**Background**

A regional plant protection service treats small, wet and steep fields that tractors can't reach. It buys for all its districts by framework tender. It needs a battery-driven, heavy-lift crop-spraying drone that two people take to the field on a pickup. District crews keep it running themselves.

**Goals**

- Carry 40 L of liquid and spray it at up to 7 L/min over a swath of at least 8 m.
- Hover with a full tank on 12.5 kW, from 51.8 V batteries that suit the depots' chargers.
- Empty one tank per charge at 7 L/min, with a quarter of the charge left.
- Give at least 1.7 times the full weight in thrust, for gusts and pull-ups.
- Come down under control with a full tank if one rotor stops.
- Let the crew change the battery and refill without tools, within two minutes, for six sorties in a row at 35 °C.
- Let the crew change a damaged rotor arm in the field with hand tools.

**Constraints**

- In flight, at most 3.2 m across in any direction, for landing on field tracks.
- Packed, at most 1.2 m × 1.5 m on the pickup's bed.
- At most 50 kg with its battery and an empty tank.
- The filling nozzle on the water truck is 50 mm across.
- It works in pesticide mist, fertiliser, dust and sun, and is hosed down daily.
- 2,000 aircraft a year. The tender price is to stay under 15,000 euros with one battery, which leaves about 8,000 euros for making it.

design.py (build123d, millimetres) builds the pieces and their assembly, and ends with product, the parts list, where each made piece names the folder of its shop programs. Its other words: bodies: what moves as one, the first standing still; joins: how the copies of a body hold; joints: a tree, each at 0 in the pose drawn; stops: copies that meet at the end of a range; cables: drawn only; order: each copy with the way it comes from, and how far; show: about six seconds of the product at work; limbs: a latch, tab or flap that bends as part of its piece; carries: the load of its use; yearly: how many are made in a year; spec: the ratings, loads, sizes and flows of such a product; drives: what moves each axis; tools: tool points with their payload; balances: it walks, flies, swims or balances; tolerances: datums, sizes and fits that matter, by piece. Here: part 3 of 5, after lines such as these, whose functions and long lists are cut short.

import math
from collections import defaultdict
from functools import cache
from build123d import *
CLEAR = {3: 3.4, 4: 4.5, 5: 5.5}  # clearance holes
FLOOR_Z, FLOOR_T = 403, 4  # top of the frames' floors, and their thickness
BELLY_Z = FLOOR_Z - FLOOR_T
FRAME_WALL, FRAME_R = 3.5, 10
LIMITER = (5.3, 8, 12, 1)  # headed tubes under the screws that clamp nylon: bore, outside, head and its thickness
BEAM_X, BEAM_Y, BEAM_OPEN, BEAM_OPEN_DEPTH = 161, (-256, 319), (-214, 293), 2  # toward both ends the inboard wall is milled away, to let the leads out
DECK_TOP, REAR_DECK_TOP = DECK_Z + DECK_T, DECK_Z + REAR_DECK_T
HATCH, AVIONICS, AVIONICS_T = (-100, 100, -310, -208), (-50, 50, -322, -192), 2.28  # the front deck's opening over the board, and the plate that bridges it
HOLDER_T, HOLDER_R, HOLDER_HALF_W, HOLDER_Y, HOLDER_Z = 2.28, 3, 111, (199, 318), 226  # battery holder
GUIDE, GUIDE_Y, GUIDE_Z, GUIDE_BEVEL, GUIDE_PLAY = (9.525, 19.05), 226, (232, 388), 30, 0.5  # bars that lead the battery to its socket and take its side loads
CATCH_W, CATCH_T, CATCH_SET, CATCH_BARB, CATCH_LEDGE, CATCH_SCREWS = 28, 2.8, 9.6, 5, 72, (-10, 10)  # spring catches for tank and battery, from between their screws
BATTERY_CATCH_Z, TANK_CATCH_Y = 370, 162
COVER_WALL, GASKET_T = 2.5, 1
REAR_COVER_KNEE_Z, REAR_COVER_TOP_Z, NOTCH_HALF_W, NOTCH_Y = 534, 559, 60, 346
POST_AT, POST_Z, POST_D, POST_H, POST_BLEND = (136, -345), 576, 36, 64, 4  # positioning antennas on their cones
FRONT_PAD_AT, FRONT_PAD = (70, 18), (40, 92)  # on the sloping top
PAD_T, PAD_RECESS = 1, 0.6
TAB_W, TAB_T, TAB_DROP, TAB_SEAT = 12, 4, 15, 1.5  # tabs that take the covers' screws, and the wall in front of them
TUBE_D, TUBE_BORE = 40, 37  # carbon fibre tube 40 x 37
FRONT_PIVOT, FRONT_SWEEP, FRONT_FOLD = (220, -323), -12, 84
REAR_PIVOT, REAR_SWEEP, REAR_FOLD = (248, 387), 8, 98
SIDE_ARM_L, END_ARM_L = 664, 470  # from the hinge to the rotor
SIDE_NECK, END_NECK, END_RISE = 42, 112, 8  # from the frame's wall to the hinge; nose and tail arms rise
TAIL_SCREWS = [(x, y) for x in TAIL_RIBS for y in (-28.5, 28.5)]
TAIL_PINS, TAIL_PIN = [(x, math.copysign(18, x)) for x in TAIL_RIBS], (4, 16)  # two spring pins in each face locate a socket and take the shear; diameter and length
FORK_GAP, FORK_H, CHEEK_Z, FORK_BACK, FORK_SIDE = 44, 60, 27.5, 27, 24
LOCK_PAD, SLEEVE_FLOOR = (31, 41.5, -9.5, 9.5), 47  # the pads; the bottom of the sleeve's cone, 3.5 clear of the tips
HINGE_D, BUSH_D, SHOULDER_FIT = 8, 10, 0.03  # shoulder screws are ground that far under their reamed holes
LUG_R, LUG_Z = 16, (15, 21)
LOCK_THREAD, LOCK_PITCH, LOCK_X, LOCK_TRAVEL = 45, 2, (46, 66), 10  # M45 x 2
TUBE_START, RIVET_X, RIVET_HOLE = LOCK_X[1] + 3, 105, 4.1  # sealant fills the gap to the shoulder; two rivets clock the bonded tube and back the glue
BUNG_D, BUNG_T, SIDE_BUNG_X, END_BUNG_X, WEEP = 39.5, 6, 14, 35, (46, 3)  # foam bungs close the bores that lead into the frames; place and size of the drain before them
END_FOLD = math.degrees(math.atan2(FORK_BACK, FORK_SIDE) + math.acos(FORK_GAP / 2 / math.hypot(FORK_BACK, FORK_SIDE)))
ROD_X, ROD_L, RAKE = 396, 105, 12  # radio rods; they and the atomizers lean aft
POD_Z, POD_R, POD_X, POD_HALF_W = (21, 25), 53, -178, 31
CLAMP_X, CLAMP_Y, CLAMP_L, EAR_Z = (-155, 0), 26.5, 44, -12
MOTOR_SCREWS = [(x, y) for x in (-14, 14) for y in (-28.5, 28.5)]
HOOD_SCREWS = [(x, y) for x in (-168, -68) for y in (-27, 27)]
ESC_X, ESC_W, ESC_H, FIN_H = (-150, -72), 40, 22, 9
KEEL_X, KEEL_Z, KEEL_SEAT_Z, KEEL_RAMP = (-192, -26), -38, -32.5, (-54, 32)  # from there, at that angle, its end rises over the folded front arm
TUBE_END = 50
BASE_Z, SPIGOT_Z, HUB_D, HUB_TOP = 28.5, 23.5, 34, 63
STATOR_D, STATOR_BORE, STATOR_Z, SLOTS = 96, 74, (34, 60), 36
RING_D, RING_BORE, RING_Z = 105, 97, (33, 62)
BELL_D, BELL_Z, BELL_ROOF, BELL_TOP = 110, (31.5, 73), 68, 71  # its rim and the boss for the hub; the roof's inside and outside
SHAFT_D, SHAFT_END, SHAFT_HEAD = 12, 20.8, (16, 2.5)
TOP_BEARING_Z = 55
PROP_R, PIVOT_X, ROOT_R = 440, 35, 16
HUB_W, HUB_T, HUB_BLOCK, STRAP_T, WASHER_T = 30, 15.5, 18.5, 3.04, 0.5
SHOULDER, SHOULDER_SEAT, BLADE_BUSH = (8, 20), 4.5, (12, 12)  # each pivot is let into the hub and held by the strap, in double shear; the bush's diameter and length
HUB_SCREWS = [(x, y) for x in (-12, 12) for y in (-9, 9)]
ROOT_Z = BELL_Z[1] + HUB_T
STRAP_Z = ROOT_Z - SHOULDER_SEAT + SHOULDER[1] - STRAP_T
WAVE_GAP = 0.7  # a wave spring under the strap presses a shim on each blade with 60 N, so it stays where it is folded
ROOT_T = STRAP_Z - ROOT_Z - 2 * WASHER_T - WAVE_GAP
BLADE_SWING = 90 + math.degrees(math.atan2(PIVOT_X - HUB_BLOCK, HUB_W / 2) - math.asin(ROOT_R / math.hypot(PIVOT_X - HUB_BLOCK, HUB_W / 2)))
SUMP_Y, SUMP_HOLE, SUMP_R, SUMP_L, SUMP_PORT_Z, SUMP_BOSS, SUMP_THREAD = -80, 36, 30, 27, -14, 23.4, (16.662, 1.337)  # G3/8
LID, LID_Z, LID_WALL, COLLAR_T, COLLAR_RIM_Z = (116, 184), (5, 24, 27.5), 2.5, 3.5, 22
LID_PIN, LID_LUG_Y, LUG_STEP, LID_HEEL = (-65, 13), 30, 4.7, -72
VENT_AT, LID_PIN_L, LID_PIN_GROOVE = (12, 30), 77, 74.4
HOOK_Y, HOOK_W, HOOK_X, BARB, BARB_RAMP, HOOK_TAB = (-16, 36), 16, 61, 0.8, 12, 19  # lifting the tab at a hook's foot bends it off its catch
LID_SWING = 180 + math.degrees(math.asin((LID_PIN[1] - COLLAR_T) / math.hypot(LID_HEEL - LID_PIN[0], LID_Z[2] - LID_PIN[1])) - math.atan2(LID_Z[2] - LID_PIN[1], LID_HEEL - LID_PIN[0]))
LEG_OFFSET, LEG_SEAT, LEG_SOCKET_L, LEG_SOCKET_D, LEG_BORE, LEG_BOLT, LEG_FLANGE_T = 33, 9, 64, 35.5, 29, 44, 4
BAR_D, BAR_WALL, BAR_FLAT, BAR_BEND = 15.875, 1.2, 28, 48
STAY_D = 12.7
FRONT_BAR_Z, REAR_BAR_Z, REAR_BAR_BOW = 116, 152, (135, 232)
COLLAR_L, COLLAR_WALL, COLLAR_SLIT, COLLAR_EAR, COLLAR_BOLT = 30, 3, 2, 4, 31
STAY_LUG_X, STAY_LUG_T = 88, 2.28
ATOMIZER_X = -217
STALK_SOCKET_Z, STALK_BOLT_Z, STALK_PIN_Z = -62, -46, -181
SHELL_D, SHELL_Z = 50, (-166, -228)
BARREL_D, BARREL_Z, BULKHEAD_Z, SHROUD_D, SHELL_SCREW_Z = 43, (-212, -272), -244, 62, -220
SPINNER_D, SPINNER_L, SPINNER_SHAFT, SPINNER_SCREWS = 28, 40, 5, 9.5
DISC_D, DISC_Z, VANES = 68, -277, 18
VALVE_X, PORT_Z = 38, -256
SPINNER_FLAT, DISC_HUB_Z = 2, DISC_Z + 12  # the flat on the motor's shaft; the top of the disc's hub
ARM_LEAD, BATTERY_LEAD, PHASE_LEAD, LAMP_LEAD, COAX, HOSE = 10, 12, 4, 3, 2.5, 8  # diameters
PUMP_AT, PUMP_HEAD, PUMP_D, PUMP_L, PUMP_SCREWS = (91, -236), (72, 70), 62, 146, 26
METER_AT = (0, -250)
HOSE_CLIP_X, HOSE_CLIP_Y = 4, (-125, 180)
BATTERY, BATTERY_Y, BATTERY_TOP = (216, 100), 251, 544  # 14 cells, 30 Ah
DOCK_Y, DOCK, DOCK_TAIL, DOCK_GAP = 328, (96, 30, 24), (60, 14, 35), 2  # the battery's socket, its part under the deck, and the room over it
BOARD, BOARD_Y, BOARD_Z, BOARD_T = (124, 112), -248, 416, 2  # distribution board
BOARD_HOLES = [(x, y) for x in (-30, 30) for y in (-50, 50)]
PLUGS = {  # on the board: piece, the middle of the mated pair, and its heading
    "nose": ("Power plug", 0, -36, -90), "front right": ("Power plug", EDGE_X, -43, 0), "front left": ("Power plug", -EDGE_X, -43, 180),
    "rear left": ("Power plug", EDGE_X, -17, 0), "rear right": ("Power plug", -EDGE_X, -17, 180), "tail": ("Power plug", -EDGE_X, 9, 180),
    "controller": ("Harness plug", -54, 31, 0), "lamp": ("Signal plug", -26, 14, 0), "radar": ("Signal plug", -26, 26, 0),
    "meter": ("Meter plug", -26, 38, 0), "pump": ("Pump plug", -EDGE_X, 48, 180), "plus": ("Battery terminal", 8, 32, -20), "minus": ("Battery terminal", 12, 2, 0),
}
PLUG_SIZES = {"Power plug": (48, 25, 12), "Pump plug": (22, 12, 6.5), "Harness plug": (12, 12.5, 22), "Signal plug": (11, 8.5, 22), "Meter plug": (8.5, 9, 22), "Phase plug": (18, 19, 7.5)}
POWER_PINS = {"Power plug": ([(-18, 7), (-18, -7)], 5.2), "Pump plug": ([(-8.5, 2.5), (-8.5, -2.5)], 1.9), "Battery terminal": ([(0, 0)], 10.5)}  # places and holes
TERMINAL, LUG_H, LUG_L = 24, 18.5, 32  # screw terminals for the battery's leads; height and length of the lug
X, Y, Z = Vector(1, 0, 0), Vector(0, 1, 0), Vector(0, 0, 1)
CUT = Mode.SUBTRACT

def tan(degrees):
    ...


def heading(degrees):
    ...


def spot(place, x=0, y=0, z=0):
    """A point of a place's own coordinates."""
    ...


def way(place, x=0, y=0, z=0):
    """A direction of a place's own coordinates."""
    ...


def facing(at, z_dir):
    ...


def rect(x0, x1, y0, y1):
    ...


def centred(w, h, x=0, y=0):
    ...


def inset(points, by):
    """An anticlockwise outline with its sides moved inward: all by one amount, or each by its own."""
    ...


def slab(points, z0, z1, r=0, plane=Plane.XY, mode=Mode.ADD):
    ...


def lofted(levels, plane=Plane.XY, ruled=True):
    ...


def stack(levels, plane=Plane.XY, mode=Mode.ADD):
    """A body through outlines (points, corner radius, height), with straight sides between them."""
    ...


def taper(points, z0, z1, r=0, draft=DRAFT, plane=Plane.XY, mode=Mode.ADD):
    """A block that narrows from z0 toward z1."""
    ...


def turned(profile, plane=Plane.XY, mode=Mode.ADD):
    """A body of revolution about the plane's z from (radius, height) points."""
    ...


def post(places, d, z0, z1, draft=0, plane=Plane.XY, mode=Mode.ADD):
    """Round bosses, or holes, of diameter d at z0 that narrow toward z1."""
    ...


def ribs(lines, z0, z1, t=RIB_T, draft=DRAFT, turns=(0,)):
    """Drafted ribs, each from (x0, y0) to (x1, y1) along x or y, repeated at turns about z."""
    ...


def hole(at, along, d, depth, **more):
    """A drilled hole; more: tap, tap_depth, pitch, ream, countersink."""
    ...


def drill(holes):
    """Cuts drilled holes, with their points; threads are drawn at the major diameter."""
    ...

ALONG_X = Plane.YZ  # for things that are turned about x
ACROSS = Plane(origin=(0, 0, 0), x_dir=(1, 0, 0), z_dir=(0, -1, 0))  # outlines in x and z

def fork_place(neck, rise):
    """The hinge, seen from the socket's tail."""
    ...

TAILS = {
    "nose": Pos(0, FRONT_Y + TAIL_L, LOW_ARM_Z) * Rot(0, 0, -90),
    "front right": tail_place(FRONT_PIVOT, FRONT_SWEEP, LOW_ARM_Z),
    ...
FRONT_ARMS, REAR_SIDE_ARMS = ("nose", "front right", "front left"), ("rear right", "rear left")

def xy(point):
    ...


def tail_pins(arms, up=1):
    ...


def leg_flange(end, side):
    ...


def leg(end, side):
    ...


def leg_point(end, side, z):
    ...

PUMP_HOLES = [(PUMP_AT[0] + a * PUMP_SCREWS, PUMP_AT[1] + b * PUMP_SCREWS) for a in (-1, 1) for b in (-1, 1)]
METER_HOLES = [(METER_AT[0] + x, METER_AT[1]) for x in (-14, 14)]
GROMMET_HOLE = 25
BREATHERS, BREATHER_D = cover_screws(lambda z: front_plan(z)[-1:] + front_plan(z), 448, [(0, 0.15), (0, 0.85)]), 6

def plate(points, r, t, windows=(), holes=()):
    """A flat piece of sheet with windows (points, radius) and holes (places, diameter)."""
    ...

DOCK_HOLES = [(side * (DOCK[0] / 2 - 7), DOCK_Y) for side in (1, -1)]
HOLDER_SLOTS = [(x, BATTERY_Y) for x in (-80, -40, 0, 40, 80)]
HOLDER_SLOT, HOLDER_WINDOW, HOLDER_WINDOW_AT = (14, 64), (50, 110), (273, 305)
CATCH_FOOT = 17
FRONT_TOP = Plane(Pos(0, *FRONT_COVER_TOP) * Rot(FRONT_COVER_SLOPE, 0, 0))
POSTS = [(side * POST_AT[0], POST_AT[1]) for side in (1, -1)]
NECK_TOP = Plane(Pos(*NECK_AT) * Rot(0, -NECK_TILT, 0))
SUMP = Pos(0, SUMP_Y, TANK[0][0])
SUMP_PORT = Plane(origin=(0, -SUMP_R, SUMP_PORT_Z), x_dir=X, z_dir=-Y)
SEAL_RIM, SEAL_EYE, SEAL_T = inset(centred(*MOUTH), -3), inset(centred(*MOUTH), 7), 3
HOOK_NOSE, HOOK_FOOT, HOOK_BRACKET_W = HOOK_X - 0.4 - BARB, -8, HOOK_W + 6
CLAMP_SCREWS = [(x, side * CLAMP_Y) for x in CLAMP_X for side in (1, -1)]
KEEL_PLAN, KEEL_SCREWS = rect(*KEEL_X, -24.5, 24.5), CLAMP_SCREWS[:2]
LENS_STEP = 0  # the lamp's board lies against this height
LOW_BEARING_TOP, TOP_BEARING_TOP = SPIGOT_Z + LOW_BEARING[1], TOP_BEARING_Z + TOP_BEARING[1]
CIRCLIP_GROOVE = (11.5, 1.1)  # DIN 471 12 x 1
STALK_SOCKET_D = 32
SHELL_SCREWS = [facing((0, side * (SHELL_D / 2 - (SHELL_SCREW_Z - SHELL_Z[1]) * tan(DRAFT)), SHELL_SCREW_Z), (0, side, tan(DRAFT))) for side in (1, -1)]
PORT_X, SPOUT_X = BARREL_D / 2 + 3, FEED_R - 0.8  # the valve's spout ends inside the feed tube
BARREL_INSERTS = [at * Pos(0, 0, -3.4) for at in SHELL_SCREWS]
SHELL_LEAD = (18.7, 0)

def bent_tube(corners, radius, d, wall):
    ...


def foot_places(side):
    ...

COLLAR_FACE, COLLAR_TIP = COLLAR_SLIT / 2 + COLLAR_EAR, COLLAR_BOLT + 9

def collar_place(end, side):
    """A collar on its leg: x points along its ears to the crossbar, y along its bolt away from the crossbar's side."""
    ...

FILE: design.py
def bar_eye(end, side, across=1):
    """The middle of a flattened end on a collar's bolt, and the bolt's direction from the collar."""
    place = collar_place(end, side)
    out = way(place, 0, 1, 0) * across * math.copysign(1, way(place, 0, 1, 0).Y)
    return spot(place, COLLAR_BOLT) + out * (COLLAR_FACE + BAR_WALL), out


def stay_lug_place():
    """Under the front frame, in the plane of the stay: the origin is at the lug's corner."""
    eye, out = bar_eye("front", -1, -1)
    face = eye + out * BAR_WALL
    up = X.cross(out) * math.copysign(1, X.cross(out).Z)
    corner = face + up * ((BELLY_Z - face.Z) / up.Z)
    return Pos(STAY_LUG_X, corner.Y, BELLY_Z), math.degrees(math.atan2(-up.Y, up.Z))


STAY_LUG, STAY_LEAN = stay_lug_place()
STAY_LUG_W, STAY_LUG_LEG, STAY_LUG_BOLT, STAY_LUG_EYE = 24, (24, 36), -14, 25
EYE_END = 9  # from a bolt to the end of the flattened tube


def bar(name):
    """A crossbar or the stay: corners of its centre line, diameter, and (place, direction) of the bolt at each end."""
    if name == "stay":
        low = bar_eye("front", -1, -1)
        top = spot(STAY_LUG * Rot(STAY_LEAN, 0, 0), 0, BAR_WALL, -STAY_LUG_EYE)
        eyes, bows = [low, (top, low[1])], []
    else:
        eyes, bows = [bar_eye(name, 1), bar_eye(name, -1)], []
        if name == "rear":
            toward = Vector(REAR_BAR_BOW[0], REAR_BAR_BOW[1], REAR_BAR_Z) - leg_point("rear", 1, REAR_BAR_Z)
            knee = eyes[0][0] + toward * ((REAR_BAR_BOW[1] - eyes[0][0].Y) / toward.Y)
            bows = [knee, Vector(-knee.X, knee.Y, knee.Z)]
    points = [eyes[0][0], *bows, eyes[1][0]]
    ends = [a + (a - b).normalized() * EYE_END for a, b in (points[:2], points[:-3:-1])]
    return [ends[0], *bows, ends[1]], STAY_D if name == "stay" else BAR_D, eyes


RADAR_AT = bar("front")[0][0] * 0.5 + bar("front")[0][1] * 0.5
RADAR_SCREWS = (-30, 30)


def bar_holes(name):
    holes = [hole(at + out * BAR_WALL, -out, CLEAR[5], 2 * BAR_WALL + 1) for at, out in bar(name)[2]]
    if name == "front":
        return holes + [hole(RADAR_AT + Vector(x, 0, BAR_D / 2), -Z, 4.2, BAR_D + 1) for x in RADAR_SCREWS]
    corners, d, _ = bar(name)
    a, b = corners[1:3] if name == "rear" else corners
    down = (b - a).cross((b - a).cross(Z)).normalized()
    return holes + [hole((a + b) / 2 + down * d / 2, -down, 2.5, 3)]  # a drain


def flat_ended_bar(name):
    corners, d, eyes = bar(name)
    ends = [Plane(origin=a, x_dir=out, z_dir=b - a) for (a, b), (_, out) in zip((corners[:2], corners[:-3:-1]), eyes)]
    full = BAR_FLAT + 1.2 * d
    wide = math.pi * (d - BAR_WALL) / 2 + BAR_WALL
    with BuildPart() as tube:
        bent_tube([ends[0].from_local_coords((0, 0, full - 0.5)), *corners[1:-1], ends[1].from_local_coords((0, 0, full - 0.5))], BAR_BEND, d, BAR_WALL)
        for end in ends:
            flat = centred(2 * BAR_WALL, wide)
            stack([(flat, BAR_WALL - 0.1, 0), (flat, BAR_WALL - 0.1, BAR_FLAT), (centred(d + 0.1, d + 0.1), d / 2 - 0.1, full)], end)
            stack([(centred(0.3, wide - 2 * BAR_WALL), 0.05, BAR_FLAT + 0.5), (centred(d - 2 * BAR_WALL - 0.25, d - 2 * BAR_WALL - 0.25), d / 2 - BAR_WALL - 0.2, full + 0.01)], end, CUT)
        drill(bar_holes(name))
    return tube.part


def make_front_crossbar():
    return flat_ended_bar("front")


def make_rear_crossbar():
    return flat_ended_bar("rear")


def make_stay():
    return flat_ended_bar("stay")


def make_stay_lug():
    t, (flat, drop) = STAY_LUG_T, STAY_LUG_LEG
    leaning = Rot(STAY_LEAN, 0, 0)
    yz = lambda y, z: (spot(leaning, 0, y, z).Y, spot(leaning, 0, y, z).Z)
    inner = (-t / math.cos(math.radians(STAY_LEAN)) + t * tan(STAY_LEAN), -t)
    with BuildPart() as lug:
        slab([(0, 0), (-flat, 0), (-flat, -t), inner, yz(-t, -drop), yz(0, -drop)], -STAY_LUG_W / 2, STAY_LUG_W / 2, [HOLDER_R + t, 0, 0, HOLDER_R, 0, 0], ALONG_X)
        post([(0, STAY_LUG_BOLT)], CLEAR[5], -t, 0, mode=CUT)
        post([(0, -STAY_LUG_EYE)], CLEAR[5], 0, t, plane=Plane(leaning * ACROSS.location), mode=CUT)
    return lug.part


# ---------------------------------------------------------------- standard parts

CAP_HEADS = {4: (7, 4, 3), 5: (8.5, 5, 4)}  # ISO 4762: diameter, height, key
BUTTON_HEADS = {3: (5.7, 1.65, 2), 4: (7.6, 2.2, 2.5), 5: (9.5, 2.75, 3)}  # ISO 7380
PAN_HEADS = {2.9: (5.5, 2.4), 3.5: (6.6, 2.9)}
LOCK_NUTS = {4: (7, 3.2, 5), 5: (8, 4.7, 6.2), 6: (10, 5.2, 7)}  # ISO 10511: across flats, hexagon, height
HEAVY_WASHER, WAVE_SPRING, E_CLIP = (6.4, 17, 3), (12.4, 24, 0.2), (3.2, 7, 0.6)  # DIN 7349, three waves, DIN 6799: bore, outside, thickness
FLOOR_WASHER = (5.3, 15, 1.2)  # ISO 7093, under the nuts that stand on the frames' nylon floors
BLADE_WASHER = (BLADE_BUSH[0] + 0.2, 26)  # under each blade in PTFE, and over it in steel; the bush's ends pilot both
CLINCH_NUT = (4.2, 6.3, 1.5)  # M3: shank, body and its height


def make_wave_spring():
    """Drawn 0.2 into the shim that it presses on."""
    bore, outside, t = WAVE_SPRING
    levels = (-0.2, -0.2, WAVE_GAP - t, WAVE_GAP - t)
    sections = [Rot(0, 0, 30 * k) * Pos((bore + outside) / 4 + 0.3, 0, levels[k % 4] + t / 2) * Plane.XZ.location * Rectangle((outside - bore) / 2 + 2, t) for k in range(13)]
    with BuildPart() as spring:
        for pair in zip(sections, sections[1:]):
            loft(pair, ruled=True)
        add(ring(bore, outside, -1, 2), mode=Mode.INTERSECT)
    return spring.part


def hexagon(flats, z0, z1, mode=Mode.ADD):
    slab([xy(heading(turn) * flats / math.sqrt(3)) for turn in range(0, 360, 60)], z0, z1, mode=mode)


def screw(name):
    """A screw by its name in the standard, such as ISO4762 M4x12 or TAPPING 2.9x13."""
    kind, size = name.split()
    d, length = map(float, size.lstrip("M").split("x"))
    with BuildPart() as part:
        if kind == "TAPPING":
            head, high = PAN_HEADS[d]
            turned([(0, -length), (0.1 * d, -length), (d / 2, 0.8 * d - length), (d / 2, 0), (head / 2, 0), (head / 2, 0.58 * high), (0.33 * head, high), (0, high)])
            for slot in (centred(d, 0.7), centred(0.7, d)):
                slab(slot, high / 2.5, high, mode=CUT)
        else:
            head, high, key = (CAP_HEADS if kind == "ISO4762" else BUTTON_HEADS)[d]
            crown = [(head / 2, 0.9 * high), (0.45 * head, high)] if kind == "ISO4762" else [(head / 2, 0.15 * high), (0.42 * head, 0.55 * high), (0.22 * head, high)]
            turned([(0, -length), (0.4 * d, -length), (d / 2, 0.1 * d - length), (d / 2, 0), (head / 2, 0), *crown, (0, high)])
            hexagon(key, high / 2, high, CUT)
    return part.part


def lock_nut(d):
    flats, body, high = LOCK_NUTS[d]
    with BuildPart() as nut:
        hexagon(flats, 0, body)
        post([(0, 0)], 0.94 * flats, body, high, 15)
        post([(0, 0)], d, 0, high, mode=CUT)
    return nut.part


def make_antenna_nut():
    with BuildPart() as nut:
        hexagon(18, 0, 6)
        post([(0, 0)], 12, 0, 6, mode=CUT)
    return nut.part


def ring(bore, outside, z0, z1):
    with BuildPart() as part:
        turned(rect(bore / 2, outside / 2, z0, z1))
    return part.part


def bearing(size, inner):
    outside, width, split_d = size
    return ring(SHAFT_D, split_d, 0, width) if inner else ring(split_d + 0.6, outside, 0, width)


def shoulder_screw(d, length):
    """With an M6 thread; the shoulder stands on z = 0."""
    r = (d - SHOULDER_FIT) / 2
    with BuildPart() as bolt:
        turned([(0, -11), (2.4, -11), (3, -10.4), (3, -2.6), (2.3, -2.6), (2.3, 0), (r - 0.25, 0), (r, 0.25), (r, length), (6.5, length), (6.5, length + 5), (6, length + 5.5), (0, length + 5.5)])
        hexagon(4, length + 2.2, length + 5.5, CUT)
    return bolt.part


def make_hinge_bush():
    with BuildPart() as bush:
        turned([(HINGE_D / 2 + 0.01, -4.5), (BUSH_D / 2 - 0.3, -4.5), (BUSH_D / 2, -3.9), (BUSH_D / 2, 0), (7.5, 0), (7.5, 1), (HINGE_D / 2 + 0.5, 1), (HINGE_D / 2 + 0.01, 0.5)])
    return bush.part


def make_blade_bush():
    bore, r, length = SHOULDER[0] / 2 + 0.01, BLADE_BUSH[0] / 2, BLADE_BUSH[1]
    with BuildPart() as bush:
        turned(rect(bore, r, 0, length))
        chamfer(bush.edges().filter_by(GeomType.CIRCLE), 0.3)
    return bush.part


def make_tube_rivet():
    grip = 5
    with BuildPart() as rivet:
        turned([(0, 0.5), (1.2, 0.5), (1.2, 1.5), (2.7, 1.3), (4.2, 0.6), (4.2, 0), (2, 0), (2, -grip), (2.9, -grip - 1.6), (2.2, -grip - 4), (0, -grip - 4.5)])
    return rivet.part


def limiter(length):
    """A headed tube that takes a screw's clamping force past the nylon; its head lies on z = 0."""
    bore, r, head, t = LIMITER[0] / 2, LIMITER[1] / 2, LIMITER[2] / 2, LIMITER[3]
    with BuildPart() as tube:
        turned([(bore, -length), (r - 0.4, -length), (r, 0.4 - length), (r, 0), (head, 0), (head, t), (bore, t)])
    return tube.part

def make_circlip():
    r = CIRCLIP_GROOVE[0] / 2
    with BuildPart() as clip:
        with BuildSketch():
            with Locations((0, 0.36)):
                Circle(r + 1.44)
            with Locations((0, -r - 0.6)):
                Rectangle(10, 3.6)
            Circle(r, mode=CUT)
            Rectangle(3.3, 2 * r, align=(Align.CENTER, Align.MAX), mode=CUT)
        extrude(amount=1)
    return clip.part


def make_clinch_nut():
    shank, body, high = CLINCH_NUT
    with BuildPart() as nut:
        turned([(1.5, -0.9), (shank / 2, -0.9), (shank / 2, 0), (body / 2, 0), (body / 2, high), (1.5, high)])
    return nut.part


def make_breather():
    r = BREATHER_D / 2
    with BuildPart() as vent:
        turned([(0, 2.5), (4, 2.5), (5.5, 1.2), (5.5, 0), (r, 0), (r, -FRAME_WALL - 0.1), (r + 0.4, -FRAME_WALL - 0.1), (r - 0.5, -FRAME_WALL - 2.5), (1.5, -FRAME_WALL - 2.5), (1.5, 1), (0, 1)])
    return vent.part


def make_lid_pin():
    groove, wide = E_CLIP[0] / 2, E_CLIP[2] + 0.04
    with BuildPart() as pin:
        turned([(0, 1), (3.5, 1), (3.5, 0), (2, 0), (2, -LID_PIN_GROOVE), (groove, -LID_PIN_GROOVE), (groove, -LID_PIN_GROOVE - wide), (2, -LID_PIN_GROOVE - wide), (2, 0.5 - LID_PIN_L), (1.5, -LID_PIN_L), (0, -LID_PIN_L)])
    return pin.part


def make_e_clip():
    with BuildPart() as clip:
        add(ring(*E_CLIP[:2], 0, E_CLIP[2]))
        slab(rect(0, 4, -1.35, 1.35), 0, E_CLIP[2], mode=CUT)
    return clip.part


def make_vent_valve():
    wall = LID_Z[2] - LID_Z[1] - 1
    with BuildPart() as valve:
        turned([(0, -1.8), (3, -1.6), (7, -0.6), (7, 0), (1, 0), (1, wall), (1.5, wall), (0.7, wall + 2), (0, wall + 2)])
    return valve.part


def spring_pin(d, length):
    with BuildPart() as pin:
        turned([(0.3 * d, 0), (0.4 * d, 0), (d / 2, 0.75), (d / 2, length - 0.75), (0.4 * d, length), (0.3 * d, length)])
        slab(rect(0, d, -0.24, 0.24), 0, length, mode=CUT)
    return pin.part


# ---------------------------------------------------------------- bought units

PHASE_Z, STATOR_TAB_X = 28, -46
PHASE_PLUG = Pos(ESC_X[1], 0, POD_Z[1] + 0.8)  # half of it stands in the controller
LEAD_PLUG = (8.5, 22, 4.6, 3)  # a small sealed socket with its plug: diameter and length of the pair, and of its tail


def make_stator():
    low, high = STATOR_Z
    with BuildPart() as stator:
        turned(rect(STATOR_BORE / 2, 40.5, low, high))
        ribs([(41, 0, STATOR_D / 2 - 2.2, 0)], low, high, 4.2, 0, range(0, 360, 360 // SLOTS))  # teeth
        add([lofted([(centred(6, high - low + 7, 0, (low + high) / 2), 2.5, x) for x in (41, 46.5)], Plane(Rot(0, 0, turn) * ALONG_X.location)) for turn in range(0, 360, 360 // SLOTS)])  # coils
        slab(rect(STATOR_TAB_X, -41.5, -7, 7), PHASE_Z - 2, low - 2)  # where the phase leads come in
    return stator.part


def make_magnet_ring():
    with BuildPart() as magnets:
        turned(rect(50.5, RING_D / 2 - 0.03, *RING_Z))
        add([lofted([(rect(RING_BORE / 2, 51, -3.2, 3.2), 0, z) for z in STATOR_Z], Plane(Rot(0, 0, turn))) for turn in range(0, 360, 9)])
    return magnets.part


def make_speed_controller():
    top = POD_Z[1] + ESC_H
    with BuildPart() as unit:
        slab(rect(*ESC_X, -ESC_W / 2, ESC_W / 2), POD_Z[1], top - FIN_H, 3)
        ribs([(ESC_X[0] + 4, y, ESC_X[1] - 4, y) for y in range(-15, 16, 6)], top - FIN_H, top, 2, 0)
        add(PHASE_PLUG * mated_plug("Phase plug"), mode=CUT)
    return unit.part


def make_lead_plug():
    d, length, tail, deep = LEAD_PLUG
    with BuildPart() as plug:
        turned([(0, -deep), (tail / 2, -deep), (tail / 2, 0), (d / 2, 0), (d / 2, length - 7), (2.5, length), (0, length)])
        slab(centred(1.5, d + 1, 0, 0.5), 5, 13)  # its key
    return plug.part


def make_arm_lamp():
    with BuildPart() as lamp:
        turned([(0, LENS_STEP - 7), (16, LENS_STEP - 7), (16, LENS_STEP), (9, LENS_STEP), (6, LENS_STEP + 6), (0, LENS_STEP + 7)])
        post([(0, 0)], LEAD_PLUG[2], LENS_STEP - 7, LENS_STEP - 7 + LEAD_PLUG[3], mode=CUT)
    return lamp.part


BATTERY_SHOULDER = BATTERY_TOP - 24
DOCK_PINS, DOCK_PIN_D, DOCK_PIN_L = [(x, DOCK_Y) for x in (-27, -9, 9, 27)], 10, 20  # two for each pole
DOCK_TOP = REAR_DECK_TOP + DOCK[2]


def make_battery():
    plan = centred(*BATTERY, 0, BATTERY_Y)
    with BuildPart() as pack:
        stack([(plan, 10, HOLDER_Z), (plan, 10, BATTERY_SHOULDER + 14), (inset(plan, [4, 12, 2, 12]), 10, BATTERY_TOP)])
        nose = rect(-NOTCH_HALF_W + 4, NOTCH_HALF_W - 4, BATTERY_Y + 20, NOTCH_Y - 3)
        stack([(nose, 6, DOCK_TOP + DOCK_GAP), (nose, 6, BATTERY_TOP), (inset(nose, [14, 4, 2, 4]), 6, BATTERY_TOP + 8)])
        slab(centred(110, 26, 0, BATTERY_Y - 22), BATTERY_TOP - 30, BATTERY_TOP, 10, mode=CUT)  # grip
        for x, y in HOLDER_SLOTS[::4]:  # guide feet
            taper(centred(HOLDER_SLOT[0] - 1, HOLDER_SLOT[1] - 1, x, y), HOLDER_Z, HOLDER_Z - 8, 6, 10)
        r, tip, half = DOCK_PIN_D / 2, DOCK_TOP + DOCK_GAP - DOCK_PIN_L, GUIDE[1] / 2 + GUIDE_PLAY
        for x, y in DOCK_PINS:  # power pins
            turned([(0, tip), (r - 1.5, tip), (r, tip + 2.5), (r, DOCK_TOP + DOCK_GAP), (0, DOCK_TOP + DOCK_GAP)], Plane(Pos(x, y)))
        for side in (1, -1):  # grooves for the guides, with flared mouths
            floor = HOLDER_HALF_W - GUIDE[0] - GUIDE_PLAY
            groove = rect(*sorted((side * floor, side * HOLDER_HALF_W)), GUIDE_Y - half, GUIDE_Y + half)
            stack([(inset(groove, -5), 0, HOLDER_Z), (groove, 0, HOLDER_Z + 14), (groove, 0, GUIDE_Z[1] + 10)], mode=CUT)
        x, ledge = HOLDER_HALF_W + HOLDER_T + CATCH_SET, BATTERY_CATCH_Z + CATCH_LEDGE - 0.5
        slab([(BATTERY[0] / 2, ledge - 24), (x, ledge - 6), (x, ledge), (BATTERY[0] / 2, ledge)], -GUIDE_Y - CATCH_W / 2, -GUIDE_Y + CATCH_W / 2, plane=ACROSS)  # the catch's lug
    return pack.part


def make_battery_socket():
    with BuildPart() as dock:
        slab(centred(*DOCK[:2], 0, DOCK_Y), REAR_DECK_TOP, DOCK_TOP, 4)
        slab(centred(*DOCK_TAIL[:2], 0, DOCK_Y), REAR_DECK_TOP - DOCK_TAIL[2], REAR_DECK_TOP, 4)
        post(DOCK_PINS, DOCK_PIN_D, DOCK_TOP - DOCK_PIN_L, DOCK_TOP, mode=CUT)
        post(DOCK_PINS, DOCK_PIN_D + 5, DOCK_TOP, DOCK_TOP - 2.5, 45, mode=CUT)
        post(DOCK_HOLES, 4, REAR_DECK_TOP, REAR_DECK_TOP + 12, mode=CUT)
    return dock.part


PUMP_HEAD_H, PUMP_OUT, PUMP_IN = 66, (-24, -14), (0, -50)  # ports: across the face, and down from the floor
PUMP_ROTOR = (44, -PUMP_L + 3, -PUMP_L + 60)


def push_in(plane, length, hose, bore, inward):
    """A port whose collet grips and seals a hose of that outside diameter."""
    post([(0, 0)], hose + 6, -3, length, plane=plane)
    turned([(0, -inward), (bore / 2, -inward), (bore / 2, 2), (hose / 2, 2), (hose / 2, length), (0, length)], plane, CUT)


def make_pump():
    w, l = PUMP_HEAD
    with BuildPart() as pump:
        stack([(centred(w, l), 8, 0), (centred(w, l), 8, 12 - PUMP_HEAD_H), (centred(PUMP_D + 2, PUMP_D + 2), 24, -PUMP_HEAD_H)])
        turned([(0, -PUMP_HEAD_H), (PUMP_D / 2, -PUMP_HEAD_H), (PUMP_D / 2, 4 - PUMP_L), (PUMP_D / 2 - 4, -PUMP_L), (0, -PUMP_L)])
        post([(0, 0)], PUMP_ROTOR[0] + 0.1, PUMP_ROTOR[1] - 0.1, PUMP_ROTOR[2] + 0.1, mode=CUT)
        post([(0, 0)], 20, -PUMP_L, PUMP_ROTOR[1], mode=CUT)
        post([(x - PUMP_AT[0], y - PUMP_AT[1]) for x, y in PUMP_HOLES], 4, 0, -9, mode=CUT)
        post([(-6, 0)], 44, PUMP_IN[1] - 4, PUMP_OUT[1] + 3, mode=CUT)  # valve chamber
        push_in(Plane(origin=(-w / 2, *PUMP_IN), z_dir=-X), 14, 12, 8, 14)
        push_in(Plane(origin=(PUMP_OUT[0] + 4, -l / 2, PUMP_OUT[1] - 2), z_dir=-Y), 14, 10, 6.5, 26)
    return pump.part


def make_pump_rotor():
    with BuildPart() as rotor:
        post([(0, 0)], *PUMP_ROTOR)
    return rotor.part


HOSE_Z, TEE_Y = BELLY_Z - 16, -191


def make_flow_meter():
    with BuildPart() as meter:
        turned([(0, 0), (20, 0), (20, -26), (17, -29), (0, -29)])
        post([(x - METER_AT[0], y - METER_AT[1]) for x, y in METER_HOLES], 4, 0, -9, mode=CUT)
        post([(0, 0)], 10, 0, TEE_Y - METER_AT[1] - 8, plane=Plane(origin=(0, 0, HOSE_Z - BELLY_Z), z_dir=Y))
        push_in(Plane(origin=(0, -19, HOSE_Z - BELLY_Z), z_dir=-Y), 16, 10, 6.5, 80)
    return meter.part


def make_hose_tee():
    stem = Plane(origin=(0, 0, 0), z_dir=-Y)
    with BuildPart() as tee:
        post([(0, 0)], 14, -21, 21, plane=ALONG_X)
        post([(0, 0)], 13.5, 0, 24, plane=stem)
        post([(0, 0)], 8, -21, 21, plane=ALONG_X, mode=CUT)
        turned([(0, 0), (3.3, 0), (3.3, 8), (5, 8), (5, 24), (0, 24)], stem, CUT)
    return tee.part


HOSE_X = BEAM_X - 9


def make_hose_clip():
    with BuildPart() as clip:
        slab(rect(HOSE_X - BEAM_X - 1, 9, -6, 6), -2, 0)
        slab(centred(13, FLOOR_Z - HOSE_Z + 6.5, HOSE_X - BEAM_X, (HOSE_Z - FLOOR_Z - 6.5) / 2), -5, 5, [6, 6, 0, 0], ACROSS)
        post([(HOSE_X - BEAM_X, HOSE_Z - FLOOR_Z)], 8.6, -5, 5, plane=ACROSS, mode=CUT)
        post([(HOSE_CLIP_X, 0)], 3.9, -2, 0, mode=CUT)
    return clip.part


OUTLET_NOSE, OUTLET_SEAL = 40, (2, 1.6)  # from the sump's port; the seal, free and squeezed


def make_tank_outlet():
    r, seat = SUMP_THREAD[0] / 2, OUTLET_SEAL[1]
    with BuildPart() as outlet:
        turned([(0, -42), (6, -42), (6, -11), (r, -11), (r, seat), (11, seat), (11, 10), (9, 11), (9, OUTLET_NOSE), (6, OUTLET_NOSE), (6, 20), (4.5, 20), (4.5, -40), (0, -40)])
        for slit in (centred(14, 3), centred(3, 14)):  # the strainer's windows
            slab(slit, -39, -17, mode=CUT)
    return outlet.part


RADAR_DROP = 14


def make_radar():
    with BuildPart() as radar:
        stack([(centred(96, 50), 8, -RADAR_DROP - 14), (centred(110, 62), 10, -RADAR_DROP - 6), (centred(110, 62), 10, -RADAR_DROP + 4)])
        slab(centred(84, 24), -RADAR_DROP, -3, 3)
        post([(0, 0)], BAR_D, -60, 60, plane=ALONG_X, mode=CUT)
        post([(x, 0) for x in RADAR_SCREWS], 4, 0, -21, mode=CUT)
    return radar.part


def make_positioning_antenna():
    with BuildPart() as antenna:
        turned([(0, -13), (6, -13), (6, 0), (POST_D / 2, 0), (POST_D / 2, POST_H), (0, POST_H)])
        fillet(antenna.edges().group_by(Axis.Z)[-1], 9)
    return antenna.part


def make_radio_antenna():
    with BuildPart() as antenna:
        turned([(0, -TUBE_BORE / 2 + 3), (3.95, -TUBE_BORE / 2 + 3), (3.95, -TUBE_D / 2), (6.5, -TUBE_D / 2), (6.5, -34), (0, -34)])
        turned([(0, 0), (5.2, 0), (4, -ROD_L + 12), (2.5, -ROD_L + 10), (0, -ROD_L + 10)], Plane(Pos(0, 0, -31) * Rot(RAKE, 0, 0)))
    return antenna.part


FLIGHT_UNIT, POSITION_UNIT, RADIO_UNIT, TAIL_LAMP = (84, 60, 22), (44, 56, 16), (40, 30, 14), (44, 18, 9)


def module(size):
    """A sealed electronics box with a bevelled top edge."""
    w, l, h = size
    with BuildPart() as box:
        stack([(centred(w, l), 4, 0), (centred(w, l), 4, h - 2), (centred(w - 4, l - 4), 3, h)])
    return box.part


def mated_plug(name):
    """A socket with its plug; the bevel keys them."""
    l, w, h = PLUG_SIZES[name]
    key = 0.3 * min(w, h)
    with BuildPart() as plug:
        slab([(-w / 2, 0), (w / 2, 0), (w / 2, h - key), (w / 2 - key, h), (-w / 2, h)], -l / 2, l / 2, plane=ALONG_X)
    return plug.part


def make_battery_terminal():
    """With the boot that covers its screw and lug."""
    with BuildPart() as terminal:
        slab(centred(TERMINAL, TERMINAL), 0, LUG_H - 4, 2)
        post([(0, 0)], TERMINAL - 1, LUG_H - 4, LUG_H + 8, 8)
        post([(0, 0)], BATTERY_LEAD + 4, 0, LUG_L, plane=Plane(Pos(0, 0, LUG_H) * ALONG_X.location))
    return terminal.part


def make_grommet():  # the membrane that closes round the leads is left out
    r = GROMMET_HOLE / 2
    with BuildPart() as grommet:
        turned([(r - 2, 1.5), (r + 1.5, 1.5), (r + 1.5, 0), (r + 0.05, 0), (r + 0.05, -FLOOR_T), (r + 0.7, -FLOOR_T), (r - 0.5, -FLOOR_T - 2), (r - 2, -FLOOR_T - 2)])
    return grommet.part


def plug_pins(piece):
    return [xy(spot(Pos(x, y) * Rot(0, 0, turn), *pin)) for kind, x, y, turn in PLUGS.values() if kind == piece for pin in POWER_PINS[piece][0]]


def make_distribution_board():
    return plate(centred(*BOARD), 3, BOARD_T, holes=[(BOARD_HOLES, 3.2), *[(plug_pins(piece), d) for piece, (_, d) in POWER_PINS.items()]])


def make_atomizer_motor():
    with BuildPart() as motor:
        post([(0, 0)], SPINNER_D, BULKHEAD_Z, BULKHEAD_Z + SPINNER_L)
        post([(0, 0)], SPINNER_SHAFT + 0.06, BULKHEAD_Z, BULKHEAD_Z + SPINNER_L - 6, mode=CUT)
        post([(0, side * SPINNER_SCREWS) for side in (1, -1)], 3, BULKHEAD_Z, BULKHEAD_Z + 6, mode=CUT)
    return motor.part


def make_atomizer_spindle():
    with BuildPart() as spindle_:
        post([(0, 0)], SPINNER_SHAFT, DISC_Z - 1, BULKHEAD_Z + SPINNER_L - 6.1)
        slab(rect(SPINNER_FLAT, 4, -4, 4), DISC_Z - 1, DISC_HUB_Z + 1, mode=CUT)
        post([(0, 0)], 3, DISC_Z - 1, DISC_Z + 6, mode=CUT)
    return spindle_.part


VALVE_TOP = PORT_Z + 94
VALVE_SOCKET = (VALVE_X + 12.5, 0, VALVE_TOP - 10)


def make_spray_valve():  # drawn open, without its plunger
    port, upright = Plane(origin=(0, 0, PORT_Z), z_dir=X), Plane(Pos(VALVE_X, 0))
    with BuildPart() as valve:
        turned([(0, VALVE_TOP), (7, VALVE_TOP), (7, VALVE_TOP - 10), (10.5, VALVE_TOP - 12), (10.5, PORT_Z + 35), (5, PORT_Z + 28), (5, PORT_Z), (0, PORT_Z)], upright)
        post([VALVE_SOCKET[:2]], 9, VALVE_SOCKET[2] - 12, VALVE_SOCKET[2])
        post([VALVE_SOCKET[:2]], LEAD_PLUG[2], VALVE_SOCKET[2] - LEAD_PLUG[3], VALVE_SOCKET[2], mode=CUT)
        turned([(0, SPOUT_X), (4.45, SPOUT_X), (4.45, 17), (5, 17), (5, PORT_X + 0.15), (9, PORT_X + 0.15), (10, VALVE_X + 7), (7, VALVE_X + 10), (0, VALVE_X + 10)], port)
        post([(0, 0)], 6, SPOUT_X, VALVE_X + 2, plane=port, mode=CUT)
        turned([(0, VALVE_TOP), (4, VALVE_TOP), (4, VALVE_TOP - 14), (2.6, VALVE_TOP - 14), (2.6, PORT_Z - 3), (0, PORT_Z - 3)], upright, CUT)
    return valve.part


# ---------------------------------------------------------------- where each copy sits, in the order of assembly

PLACES, BODIES, JOINS = defaultdict(list), defaultdict(list, frame=[]), []
JOINTS, STOPS, DRIVES, LIMBS, ORDER = [], [], [], [], []
HERE, OVER = Location(), Rot(180, 0, 0)


def put(piece, place=HERE, body="frame"):
    """Places one more copy and gives its name."""
    PLACES[piece].append(place)
    BODIES[body].append(name := f"{piece}-{len(PLACES[piece])}")
    return name


def come(steps, names, source=Z, travel=60):
    """A step of the assembly: the copies come from that direction."""
    names = [names] if isinstance(names, str) else names
    steps.append({"put": names, "from": source, "travel": travel})
    return names[0] if len(names) == 1 else names


def fit(steps, piece, places, body="frame", travel=40):
    """Fasteners, which all come along their own z."""
    return come(steps, [put(piece, at, body) for at in places], way(places[0], 0, 0, 1), travel)


def join(steps, name, members, source=Z, travel=80):
    """What was built aside goes in as one."""
    steps.append({"group": name, "steps": members})
    come(steps, "@" + name, source, travel)


def hinge(name, on, moves, place, turn=1, **more):
    JOINTS.append({"name": name, "type": "hinge", "on": on, "moves": moves, "at": spot(place), "axis": way(place, 0, 0, turn), **more})


def at_holes(holes, z, place=HERE, turn=HERE):
    return [place * Pos(x, y, z) * turn for x, y in holes]


def bolt(steps, piece, head, grip, nut="Lock nut M5", body="frame", on_floor=False):
    """Through-bolts with their lock nuts; head: places of the heads. On a frame's floor the nuts have washers."""
    fit(steps, piece, head, body, grip + 30)
    if on_floor:
        fit(steps, "Floor washer", [at * Pos(0, 0, -grip) * OVER for at in head], body, 20)
        grip += FLOOR_WASHER[2]
    fit(steps, nut, [at * Pos(0, 0, -grip) * OVER for at in head], body, 20)


def close_cover(name, screws, fittings):
    steps = []
    cover = come(steps, put(name))
    for at in screws:
        JOINS.append([fit(steps, "Insert", [at * Pos(0, 0, -TAB_SEAT)], travel=10), cover, "press"])  # knurled and heat-set
    fittings(steps, cover)
    join(ORDER, name.lower(), steps)
    for at in screws:
        fit(ORDER, "Cover screw", [at], travel=12)


def pads(steps, cover, piece, top, at):
    for side in (1, -1):
        JOINS.append([fit(steps, piece, [top.location * Pos(side * at[0], at[1], -PAD_RECESS)]), cover, "glue"])


def front_fittings(steps, cover):
    pads(steps, cover, "Front pad", FRONT_TOP, FRONT_PAD_AT)
    fit(steps, "Positioning antenna", at_holes(POSTS, POST_Z))
    fit(steps, "Antenna nut", at_holes(POSTS, POST_Z - COVER_WALL, turn=OVER), travel=90)


ARMS = {  # length, tube, way of turning, the blades' heading as drawn, side and angle of the fold
    "nose": (END_ARM_L, "End arm tube", 1, 3, 1, END_FOLD),
    "front right": (SIDE_ARM_L, "Front arm tube", -1, 70, 1, FRONT_FOLD),
    "front left": (SIDE_ARM_L, "Front arm tube", -1, 103, -1, FRONT_FOLD),
    "rear right": (SIDE_ARM_L, "Rear arm tube", 1, 97, -1, REAR_FOLD),
    "rear left": (SIDE_ARM_L, "Rear arm tube", 1, 89, 1, REAR_FOLD),
    "tail": (END_ARM_L, "End arm tube", -1, 9, 1, END_FOLD),
}
FORKS = {arm: TAILS[arm] * (fork_place(END_NECK, END_RISE) if arm in ("nose", "tail") else fork_place(SIDE_NECK, 0)) for arm in ARMS}
PODS = {arm: FORKS[arm] * Pos(ARMS[arm][0], 0, 0) for arm in ARMS}
ATOMIZERS = {arm: PODS[arm] * Pos(ATOMIZER_X, 0, 0) * Rot(RAKE * side, 0, 0) for arm, side in zip(REAR_SIDE_ARMS, (1, -1))}
TO_X = Rot(0, 90, 0)  # lays a piece that is built along z along x
SOCKETS, TUBES, CLIPS = {}, {}, {}


def seat_socket(steps, arm):
    end = arm in ("nose", "tail")
    piece, place = ("End socket", TAILS[arm] * Rot(0, -END_RISE, 0)) if end else ("Side socket", TAILS[arm] * (OVER if ARMS[arm][4] < 0 else HERE))
    if arm in REAR_SIDE_ARMS:  # these carry a hose, and lead onto the open rear deck
        SOCKETS[arm] = come(steps, put(piece, place))
        return
    parts, bore = [], place if end else TAILS[arm]
    SOCKETS[arm] = come(parts, put(piece, place))
    bung = put("Socket bung", bore * Pos(END_BUNG_X if end else SIDE_BUNG_X, 0, 0) * ALONG_X.location)
    JOINS.append([come(parts, bung, -way(bore, 1, 0, 0), 90), SOCKETS[arm], "press"])
    join(steps, f"{arm} socket", parts, way(TAILS[arm], 1, 0, 0))


def pin_sockets(steps, arms, sheet, z, up=1):
    """Drives the pins in, flush with the face of a sheet at z; they spring tight in both."""
    places = at_holes(tail_pins(arms, up), z - up * TAIL_PIN[1], turn=HERE if up > 0 else OVER)
    for k, pin in enumerate(fit(steps, "Socket pin", places, travel=25)):
        JOINS.extend([pin, holder, "press"] for holder in (SOCKETS[arms[k // 2]], sheet))


def press_limiters(piece, places, frame):
    JOINS.extend([tube, frame, "press"] for tube in fit(ORDER, piece, places, travel=15))


def hang_catch(steps, place, name):
    """A catch, whose blade bends outward above its foot as the lug of tank or battery is lowered past it, and springs back over that lug."""
    catch = come(steps, put("Catch", place), way(place, 1, 0, 0), 20)
    fit(steps, "Clip screw", [place * Pos(CATCH_T, 0, z) * TO_X for z in CATCH_SCREWS])
    LIMBS.append({"name": name, "of": catch, "box": [[-1, -CATCH_W, CATCH_FOOT - 2], [30, CATCH_W, CATCH_LEDGE + 30]], "at": spot(place, CATCH_T / 2, 0, CATCH_FOOT - 2), "axis": way(place, 0, 1, 0), "range": [0, 5]})


def blade_turn(arm):
    """The hub's angle from its arm, as drawn."""
    out = way(TAILS[arm], 1, 0, 0)
    return (ARMS[arm][3] - math.degrees(math.atan2(out.Y, out.X))) % 180


def build_motor(arm):
    pod, rotor = PODS[arm], f"{arm} rotor"
    spun, up, steps, bell_steps = pod * Rot(0, 0, blade_turn(arm)), way(pod, 0, 0, 1), [], []
    base, bearings = come(steps, put("Motor base", pod, arm), up), []
    for name, z in (("Upper bearing", TOP_BEARING_Z), ("Lower bearing", SPIGOT_Z)):
        if bearings:
            come(steps, put("Bearing spacer", spun * Pos(0, 0, LOW_BEARING_TOP), rotor), -up)
        outer, inner = come(steps, [put(f"{name} outer ring", pod * Pos(0, 0, z), arm), put(f"{name} inner ring", spun * Pos(0, 0, z), rotor)], -up)
        JOINS.append([outer, base, "press"])
        bearings.append(inner)
    stator = come(steps, put("Stator", pod, arm), up)
    cup = come(bell_steps, put("Bell", spun, rotor), up)
    magnets = come(bell_steps, put("Magnet ring", spun, rotor), -up)
    shaft = come(bell_steps, put("Motor shaft", spun, rotor), up)
    join(steps, rotor, bell_steps, up)
    come(steps, put("Circlip", spun * Pos(0, 0, SPIGOT_Z - 1), rotor), -up, 10)
    JOINS.extend([[stator, base, "glue"], [magnets, cup, "glue"], [shaft, cup, "press"], *[[inner, shaft, "press"] for inner in bearings]])
    hinge(rotor, arm, rotor, pod * Pos(0, 0, STATOR_Z[0]), ARMS[arm][2])
    DRIVES.append({"joint": rotor, "by": [stator, magnets], "rated": 7.8, "peak": 12, "speed": 4200 * 6, "brake": False})
    return steps


def build_atomizer(steps, arm):
    at, disc = ATOMIZERS[arm], f"{arm} disc"
    up, head, spinner = way(at, 0, 0, 1), [], []
    barrel = come(spinner, put("Atomizer barrel", at, arm))
    JOINS.extend([fit(spinner, "Insert", [at * place], arm, 10), barrel, "press"] for place in BARREL_INSERTS)  # knurled and heat-set
    motor = come(spinner, [put("Atomizer motor", at, arm), put("Atomizer spindle", at, disc)], up, 90)
    fit(spinner, "Atomizer screw", at_holes([(0, SPINNER_SCREWS), (0, -SPINNER_SCREWS)], BULKHEAD_Z - 3, at, OVER), arm)
    valve = come(spinner, put("Spray valve", at, arm), way(at, 1, 0, 0), 30)
    come(spinner, put("Atomizer disc", at, disc), -up, 30)
    fit(spinner, "Atomizer screw", [at * Pos(0, 0, DISC_Z - 4) * OVER], disc)
    clamp = come(head, put("Stalk clamp", at, arm))
    come(head, put("Stalk", at, arm), -up)
    bolt(head, "Stalk bolt", [at * Pos(-STALK_SOCKET_D / 2, 0, STALK_BOLT_Z) * Rot(0, -90, 0)], STALK_SOCKET_D, "Lock nut M4", arm)
    shell = come(head, put("Atomizer shell", at, arm), -up)
    JOINS.append([fit(head, "Stalk pin", [at * Pos(0, 22.5, STALK_PIN_Z) * Rot(90, 0, 0)], arm, 60), shell, "press"])
    join(head, disc, spinner, -up)
    for place in SHELL_SCREWS:
        fit(head, "Shell screw", [at * place], arm)
    JOINS.append([fit(head, "Lead plug", [at * Pos(*SHELL_LEAD, SHELL_Z[0])], arm, 10), shell, "glue"])  # bedded in sealant
    JOINS.append([fit(head, "Lead plug", [at * Pos(VALVE_SOCKET)], arm, 10), valve, "press"])
    join(steps, f"{arm} atomizer", head, -up)
    cap = come(steps, put("Clamp cap", at * OVER, arm), up)
    bolt(steps, "Stalk clamp bolt", at_holes([(0, CLAMP_Y), (0, -CLAMP_Y)], -EAR_Z, at), -2 * EAR_Z, body=arm)
    JOINS.extend([[clamp, TUBES[arm], "clamp"], [cap, TUBES[arm], "clamp"]])
    hinge(disc, arm, disc, at * Pos(0, 0, BULKHEAD_Z), -1)
    DRIVES.append({"joint": disc, "by": motor, "rated": 0.06, "peak": 0.1, "speed": 15000 * 6, "brake": False})


def build_arm(arm):
    _, tube_name, _, _, side, fold = ARMS[arm]
    fork, pod, lock, steps, drive = FORKS[arm], PODS[arm], f"{arm} lock", [], []
    up, out = way(fork, 0, 0, 1), way(fork, 1, 0, 0)
    root = come(steps, put("Knuckle", fork, arm))
    for face in (HERE, OVER):
        JOINS.append([fit(steps, "Hinge bush", [fork * face * Pos(0, 0, LUG_Z[1])], arm), root, "press"])
    come(steps, put("Lock sleeve", fork * TO_X, lock), out, 100)
    tube = TUBES[arm] = come(steps, put(tube_name, fork, arm), out, 70)
    for face in (HERE, OVER):
        JOINS.append([fit(steps, "Tube rivet", [fork * face * Pos(RIVET_X, 0, 0) * ACROSS.location * Pos(0, 0, TUBE_D / 2)], arm, 20), root, "stake"])
    saddle = come(drive, put("Pod", pod, arm))
    join(drive, f"{arm} motor", build_motor(arm), up)
    fit(drive, "Motor screw", at_holes(MOTOR_SCREWS, POD_Z[0], pod, OVER), arm)
    wired = []
    controller = come(wired, put("Speed controller", pod, arm))
    JOINS.append([come(wired, put("Phase plug", pod * PHASE_PLUG, arm), out, 15), controller, "press"])
    join(drive, f"{arm} controller", wired, up)
    JOINS.append([controller, saddle, "glue"])  # on adhesive foam, which keeps the motor's heat from it; its fins cool it
    come(drive, put("Controller hood", pod, arm), up)
    fit(drive, "Hood screw", at_holes(HOOD_SCREWS, POD_Z[0], pod, OVER), arm)
    join(steps, f"{arm} drive", drive, up)
    keeled = arm in ATOMIZERS
    caps = come(steps, [put("Keel", pod, arm) if keeled else put("Clamp cap", pod * Pos(CLAMP_X[0], 0, 0), arm), put("Clamp cap", pod * Pos(CLAMP_X[1], 0, 0), arm)], -up)
    fit(steps, "Clamp screw", at_holes(CLAMP_SCREWS[2:] if keeled else CLAMP_SCREWS, EAR_Z, pod, OVER), arm)
    if keeled:
        fit(steps, "Keel screw", at_holes(KEEL_SCREWS, KEEL_SEAT_Z, pod, OVER), arm, 70)
        build_atomizer(steps, arm)
    lamp, tip = [], pod * Pos(TUBE_END, 0, 0) * TO_X
    lens = come(lamp, put("Lamp lens", tip, arm))
    light = come(lamp, put("Arm lamp", tip, arm), -out)
    JOINS.extend([[light, lens, "glue"], [fit(lamp, "Lead plug", [tip * Pos(0, 0, LENS_STEP - 7) * OVER], arm, 20), light, "press"]])
    join(steps, f"{arm} lamp", lamp, out, 40)
    JOINS.extend([[tube, root, "glue"], [lens, tube, "glue"], *[[clamp, tube, "clamp"] for clamp in (saddle, *caps)]])
    if tube_name == "Front arm tube":
        JOINS.append([come(steps, put("Radio antenna", fork * Pos(ROD_X, 0, 0) * Rot(0, 0, 90 - 90 * side), arm), -up, 20), tube, "glue"])
    join(ORDER, f"{arm} arm", steps, out, 90)
    fit(ORDER, "Hinge bolt", [fork * Pos(0, 0, -FORK_H / 2)], travel=FORK_H + 30)
    fit(ORDER, "Hinge washer", [fork * Pos(0, 0, -FORK_H / 2) * OVER], travel=20)  # keeps the nut off the screw's undercut
    fit(ORDER, "Lock nut M6", [fork * Pos(0, 0, -FORK_H / 2 - HEAVY_WASHER[2]) * OVER], travel=20)
    JOINTS.append({"name": lock, "type": "screw", "on": arm, "moves": lock, "at": spot(fork, LOCK_X[0]), "axis": out, "pitch": LOCK_PITCH, "range": [0, (LOCK_X[1] - SLEEVE_FLOOR) / LOCK_PITCH * 360], "comes_out": True})  # off its thread, it stays on the tube
    hinge(f"{arm} fold", "frame", arm, fork, side, range=[0, fold], after=stowed(arm), holds_by=[f"Lock sleeve-{len(PLACES['Lock sleeve'])}", SOCKETS[arm]])
    STOPS.append({"joint": f"{arm} fold", "at": 0, "between": [root, SOCKETS[arm]]})
    STOPS.append({"joint": f"{arm} fold", "at": fold, "between": [tube, CLIPS[arm]] if arm in CLIPS else [root, SOCKETS[arm]]})


def stowed(arm):
    """What comes before an arm folds: the arms that lie inside it are folded, its sleeve is run back, and its blades are laid along it."""
    splay, first = 15 * ARMS[arm][4], {"front right": "rear right", "front left": "rear left", "nose": "front right", "tail": "front left"}.get(arm)
    aside = {**stowed(first), f"{first} fold": ARMS[first][5]} if first else {}
    return {**aside, f"{arm} lock": LOCK_TRAVEL / LOCK_PITCH * 360, f"{arm} rotor": (90 + splay - blade_turn(arm)) * ARMS[arm][2], f"{arm} blade 1": 90, f"{arm} blade 2": -90}


def fit_propeller(arm):
    rotor, steps = f"{arm} rotor", []
    spun = PODS[arm] * Rot(0, 0, blade_turn(arm))
    up, roots = way(spun, 0, 0, 1), [spun * Rot(0, 0, turn) * Pos(PIVOT_X, 0, ROOT_Z) for turn in (0, 180)]
    come(steps, put("Blade hub", spun * Pos(0, 0, BELL_Z[1]), rotor))
    for k, root in enumerate(roots, 1):
        name, parts = f"{arm} blade {k}", []
        leaf = come(parts, put("Blade anticlockwise" if ARMS[arm][2] > 0 else "Blade clockwise", root * Pos(0, 0, WASHER_T + ROOT_T / 2), name))
        JOINS.append([fit(parts, "Blade bush", [root * Pos(0, 0, 0.1)], name), leaf, "press"])
        come(parts, put("Blade washer", root, rotor), -up, 10)
        shim = fit(parts, "Blade shim", [root * Pos(0, 0, WASHER_T + ROOT_T)], name)
        spring = fit(parts, "Wave spring", [root * Pos(0, 0, 2 * WASHER_T + ROOT_T)], rotor)
        join(steps, name, parts, up)
        hinge(name, rotor, name, root * Pos(0, 0, WASHER_T + ROOT_T / 2), range=[-BLADE_SWING, BLADE_SWING], holds_by=[spring, shim])
    fit(steps, "Blade strap", [spun * Pos(0, 0, STRAP_Z)], rotor)
    fit(steps, "Pivot bolt", [root * Pos(0, 0, -SHOULDER_SEAT) for root in roots], rotor)
    join(ORDER, f"{arm} propeller", steps, up)
    fit(ORDER, "Hub screw", at_holes(HUB_SCREWS, STRAP_Z + STRAP_T, spun), rotor)

def build_skid(side):
    steps = []
    tube = come(steps, put("Skid right" if side > 0 else "Skid left"))
    for end, piece in (("front", "Front leg socket right" if side > 0 else "Front leg socket left"), ("rear", "Rear leg socket")):
        top = -way(leg(end, side), 0, 0, 1)
        JOINS.append([come(steps, put("Leg collar", collar_place(end, side)), top, 340), tube, "clamp"])
        come(steps, put(piece, leg(end, side)), top, 70)
    for place in foot_places(side):
        JOINS.append([come(steps, put("Foot", place), -Z, 25), tube, "glue"])
    join(ORDER, "right skid" if side > 0 else "left skid", steps, -Z, 30)
    for end in ("front", "rear"):
        press_limiters("Long limiter", at_holes(TAIL_SCREWS, -LEG_FLANGE_T, leg_flange(end, side), OVER), f"{end.title()} frame-1")
    under = LEG_FLANGE_T + LIMITER[3]
    fit(ORDER, "Leg screw", at_holes(TAIL_SCREWS, -under, leg_flange("front", side), OVER))
    bolt(ORDER, "Leg screw", at_holes(TAIL_SCREWS, -under, leg_flange("rear", side), OVER), under + FLOOR_T, on_floor=True)
    for end in ("front", "rear"):
        bolt(ORDER, "Leg bolt", [leg(end, side) * Pos(0, LEG_SOCKET_D / 2, LEG_BOLT) * Rot(-90, 0, 0)], LEG_SOCKET_D)


def build_braces():
    steps = []
    come(steps, put("Front crossbar"))
    come(steps, put("Ground radar", Pos(RADAR_AT)), -Z, 30)
    fit(steps, "Radar screw", [Pos(RADAR_AT + Vector(x, 0, BAR_D / 2)) for x in RADAR_SCREWS])
    join(ORDER, "radar bar", steps, bar("front")[2][0][1], 20)
    come(ORDER, put("Rear crossbar"), -Z, 40)
    _, (top, out) = bar("stay")[2]
    steps = []
    come(steps, put("Stay"))
    come(steps, put("Stay lug", STAY_LUG), -Y, 20)
    bolt(steps, "Frame screw", [facing(top + out * (BAR_WALL + STAY_LUG_T), out)], 2 * BAR_WALL + STAY_LUG_T)
    join(ORDER, "stay", steps, -Y, 20)
    bolt(ORDER, "Frame screw", [STAY_LUG * Pos(0, STAY_LUG_BOLT, -STAY_LUG_T) * OVER], STAY_LUG_T + FLOOR_T, on_floor=True)
    for end in ("front", "rear"):
        for side, (eye, out) in zip((1, -1), bar(end)[2]):
            tubes = 2 if (end, side) == ("front", -1) else 1
            bolt(ORDER, "Stay bolt" if tubes > 1 else "Collar bolt", [facing(eye + out * BAR_WALL, out)], 2 * COLLAR_FACE + 2 * BAR_WALL * tubes)


def build_tank():
    steps, lid_steps, neck = [], [], NECK_TOP.location
    up = NECK_TOP.z_dir
    tank = come(steps, put("Tank"))
    JOINS.append([come(steps, put("Sump", SUMP), -Z, 20), tank, "weld"])
    fit(steps, "Outlet seal", [SUMP * SUMP_PORT.location * Pos(0, 0, (OUTLET_SEAL[1] - OUTLET_SEAL[0]) / 2)], travel=20)
    fit(steps, "Tank outlet", [SUMP * SUMP_PORT.location], travel=60)
    collar = come(steps, put("Filler collar", neck), up, 20)
    lid = come(lid_steps, put("Lid", neck, "lid"))
    JOINS.append([come(lid_steps, put("Lid seal", neck * Pos(0, 0, LID_Z[1] - SEAL_T), "lid"), -up, 40), lid, "press"])  # stretched over its rib
    JOINS.append([come(lid_steps, put("Vent valve", neck * Pos(*VENT_AT, LID_Z[1]), "lid"), -up, 40), lid, "snap"])
    join(steps, "lid", lid_steps, up, 40)
    pin = neck * Pos(LID_PIN[0], -LID_PIN_GROOVE / 2, LID_PIN[1]) * Rot(90, 0, 0)
    fit(steps, "Lid pin", [pin], travel=100)
    come(steps, put("E-clip", pin * Pos(0, 0, -LID_PIN_GROOVE - E_CLIP[2])), way(pin, -1, 0, 0), 15)
    join(ORDER, "tank", steps, Z, 480)
    JOINS.extend([[collar, tank, "weld"], [tank, "Tank rail-1", "rests"], [tank, "Tank rail-2", "rests"]])  # its lugs key it to the rails, and the two tank catches latch it down
    LIMBS.append({"name": "lid hooks", "of": lid, "box": [[HOOK_X - 2, HOOK_Y[0] - HOOK_W, HOOK_FOOT - 1], [HOOK_X + HOOK_TAB + 1, HOOK_Y[1] + HOOK_W, LID_Z[1] - 1]],
                  "at": spot(neck, HOOK_X + 1.5, 0, LID_Z[1] - 1), "axis": [0, -1, 0], "range": [0, 3]})
    hinge("lid", "frame", "lid", neck * Pos(LID_PIN[0], 0, LID_PIN[1]) * Rot(90, 0, 0), range=[0, LID_SWING], after={"lid hooks": 3}, holds_by=[lid, collar])  # pressed shut against its seal until the hooks catch
    STOPS.append({"joint": "lid", "at": LID_SWING, "between": [lid, collar]})


BOARD_TOP = BOARD_Z + BOARD_T
PLUG_PLACES = {name: Pos(x, BOARD_Y + y, BOARD_TOP) * Rot(0, 0, turn) for name, (_, x, y, turn) in PLUGS.items()}
AVIONICS_TOP = DECK_TOP + AVIONICS_T
UNITS = {"Flight controller": (FLIGHT_UNIT, (0, -270, AVIONICS_TOP)), "Positioning receiver": (POSITION_UNIT, (0, -354, DECK_TOP)), "Radio receiver": (RADIO_UNIT, (0, -212, AVIONICS_TOP))}
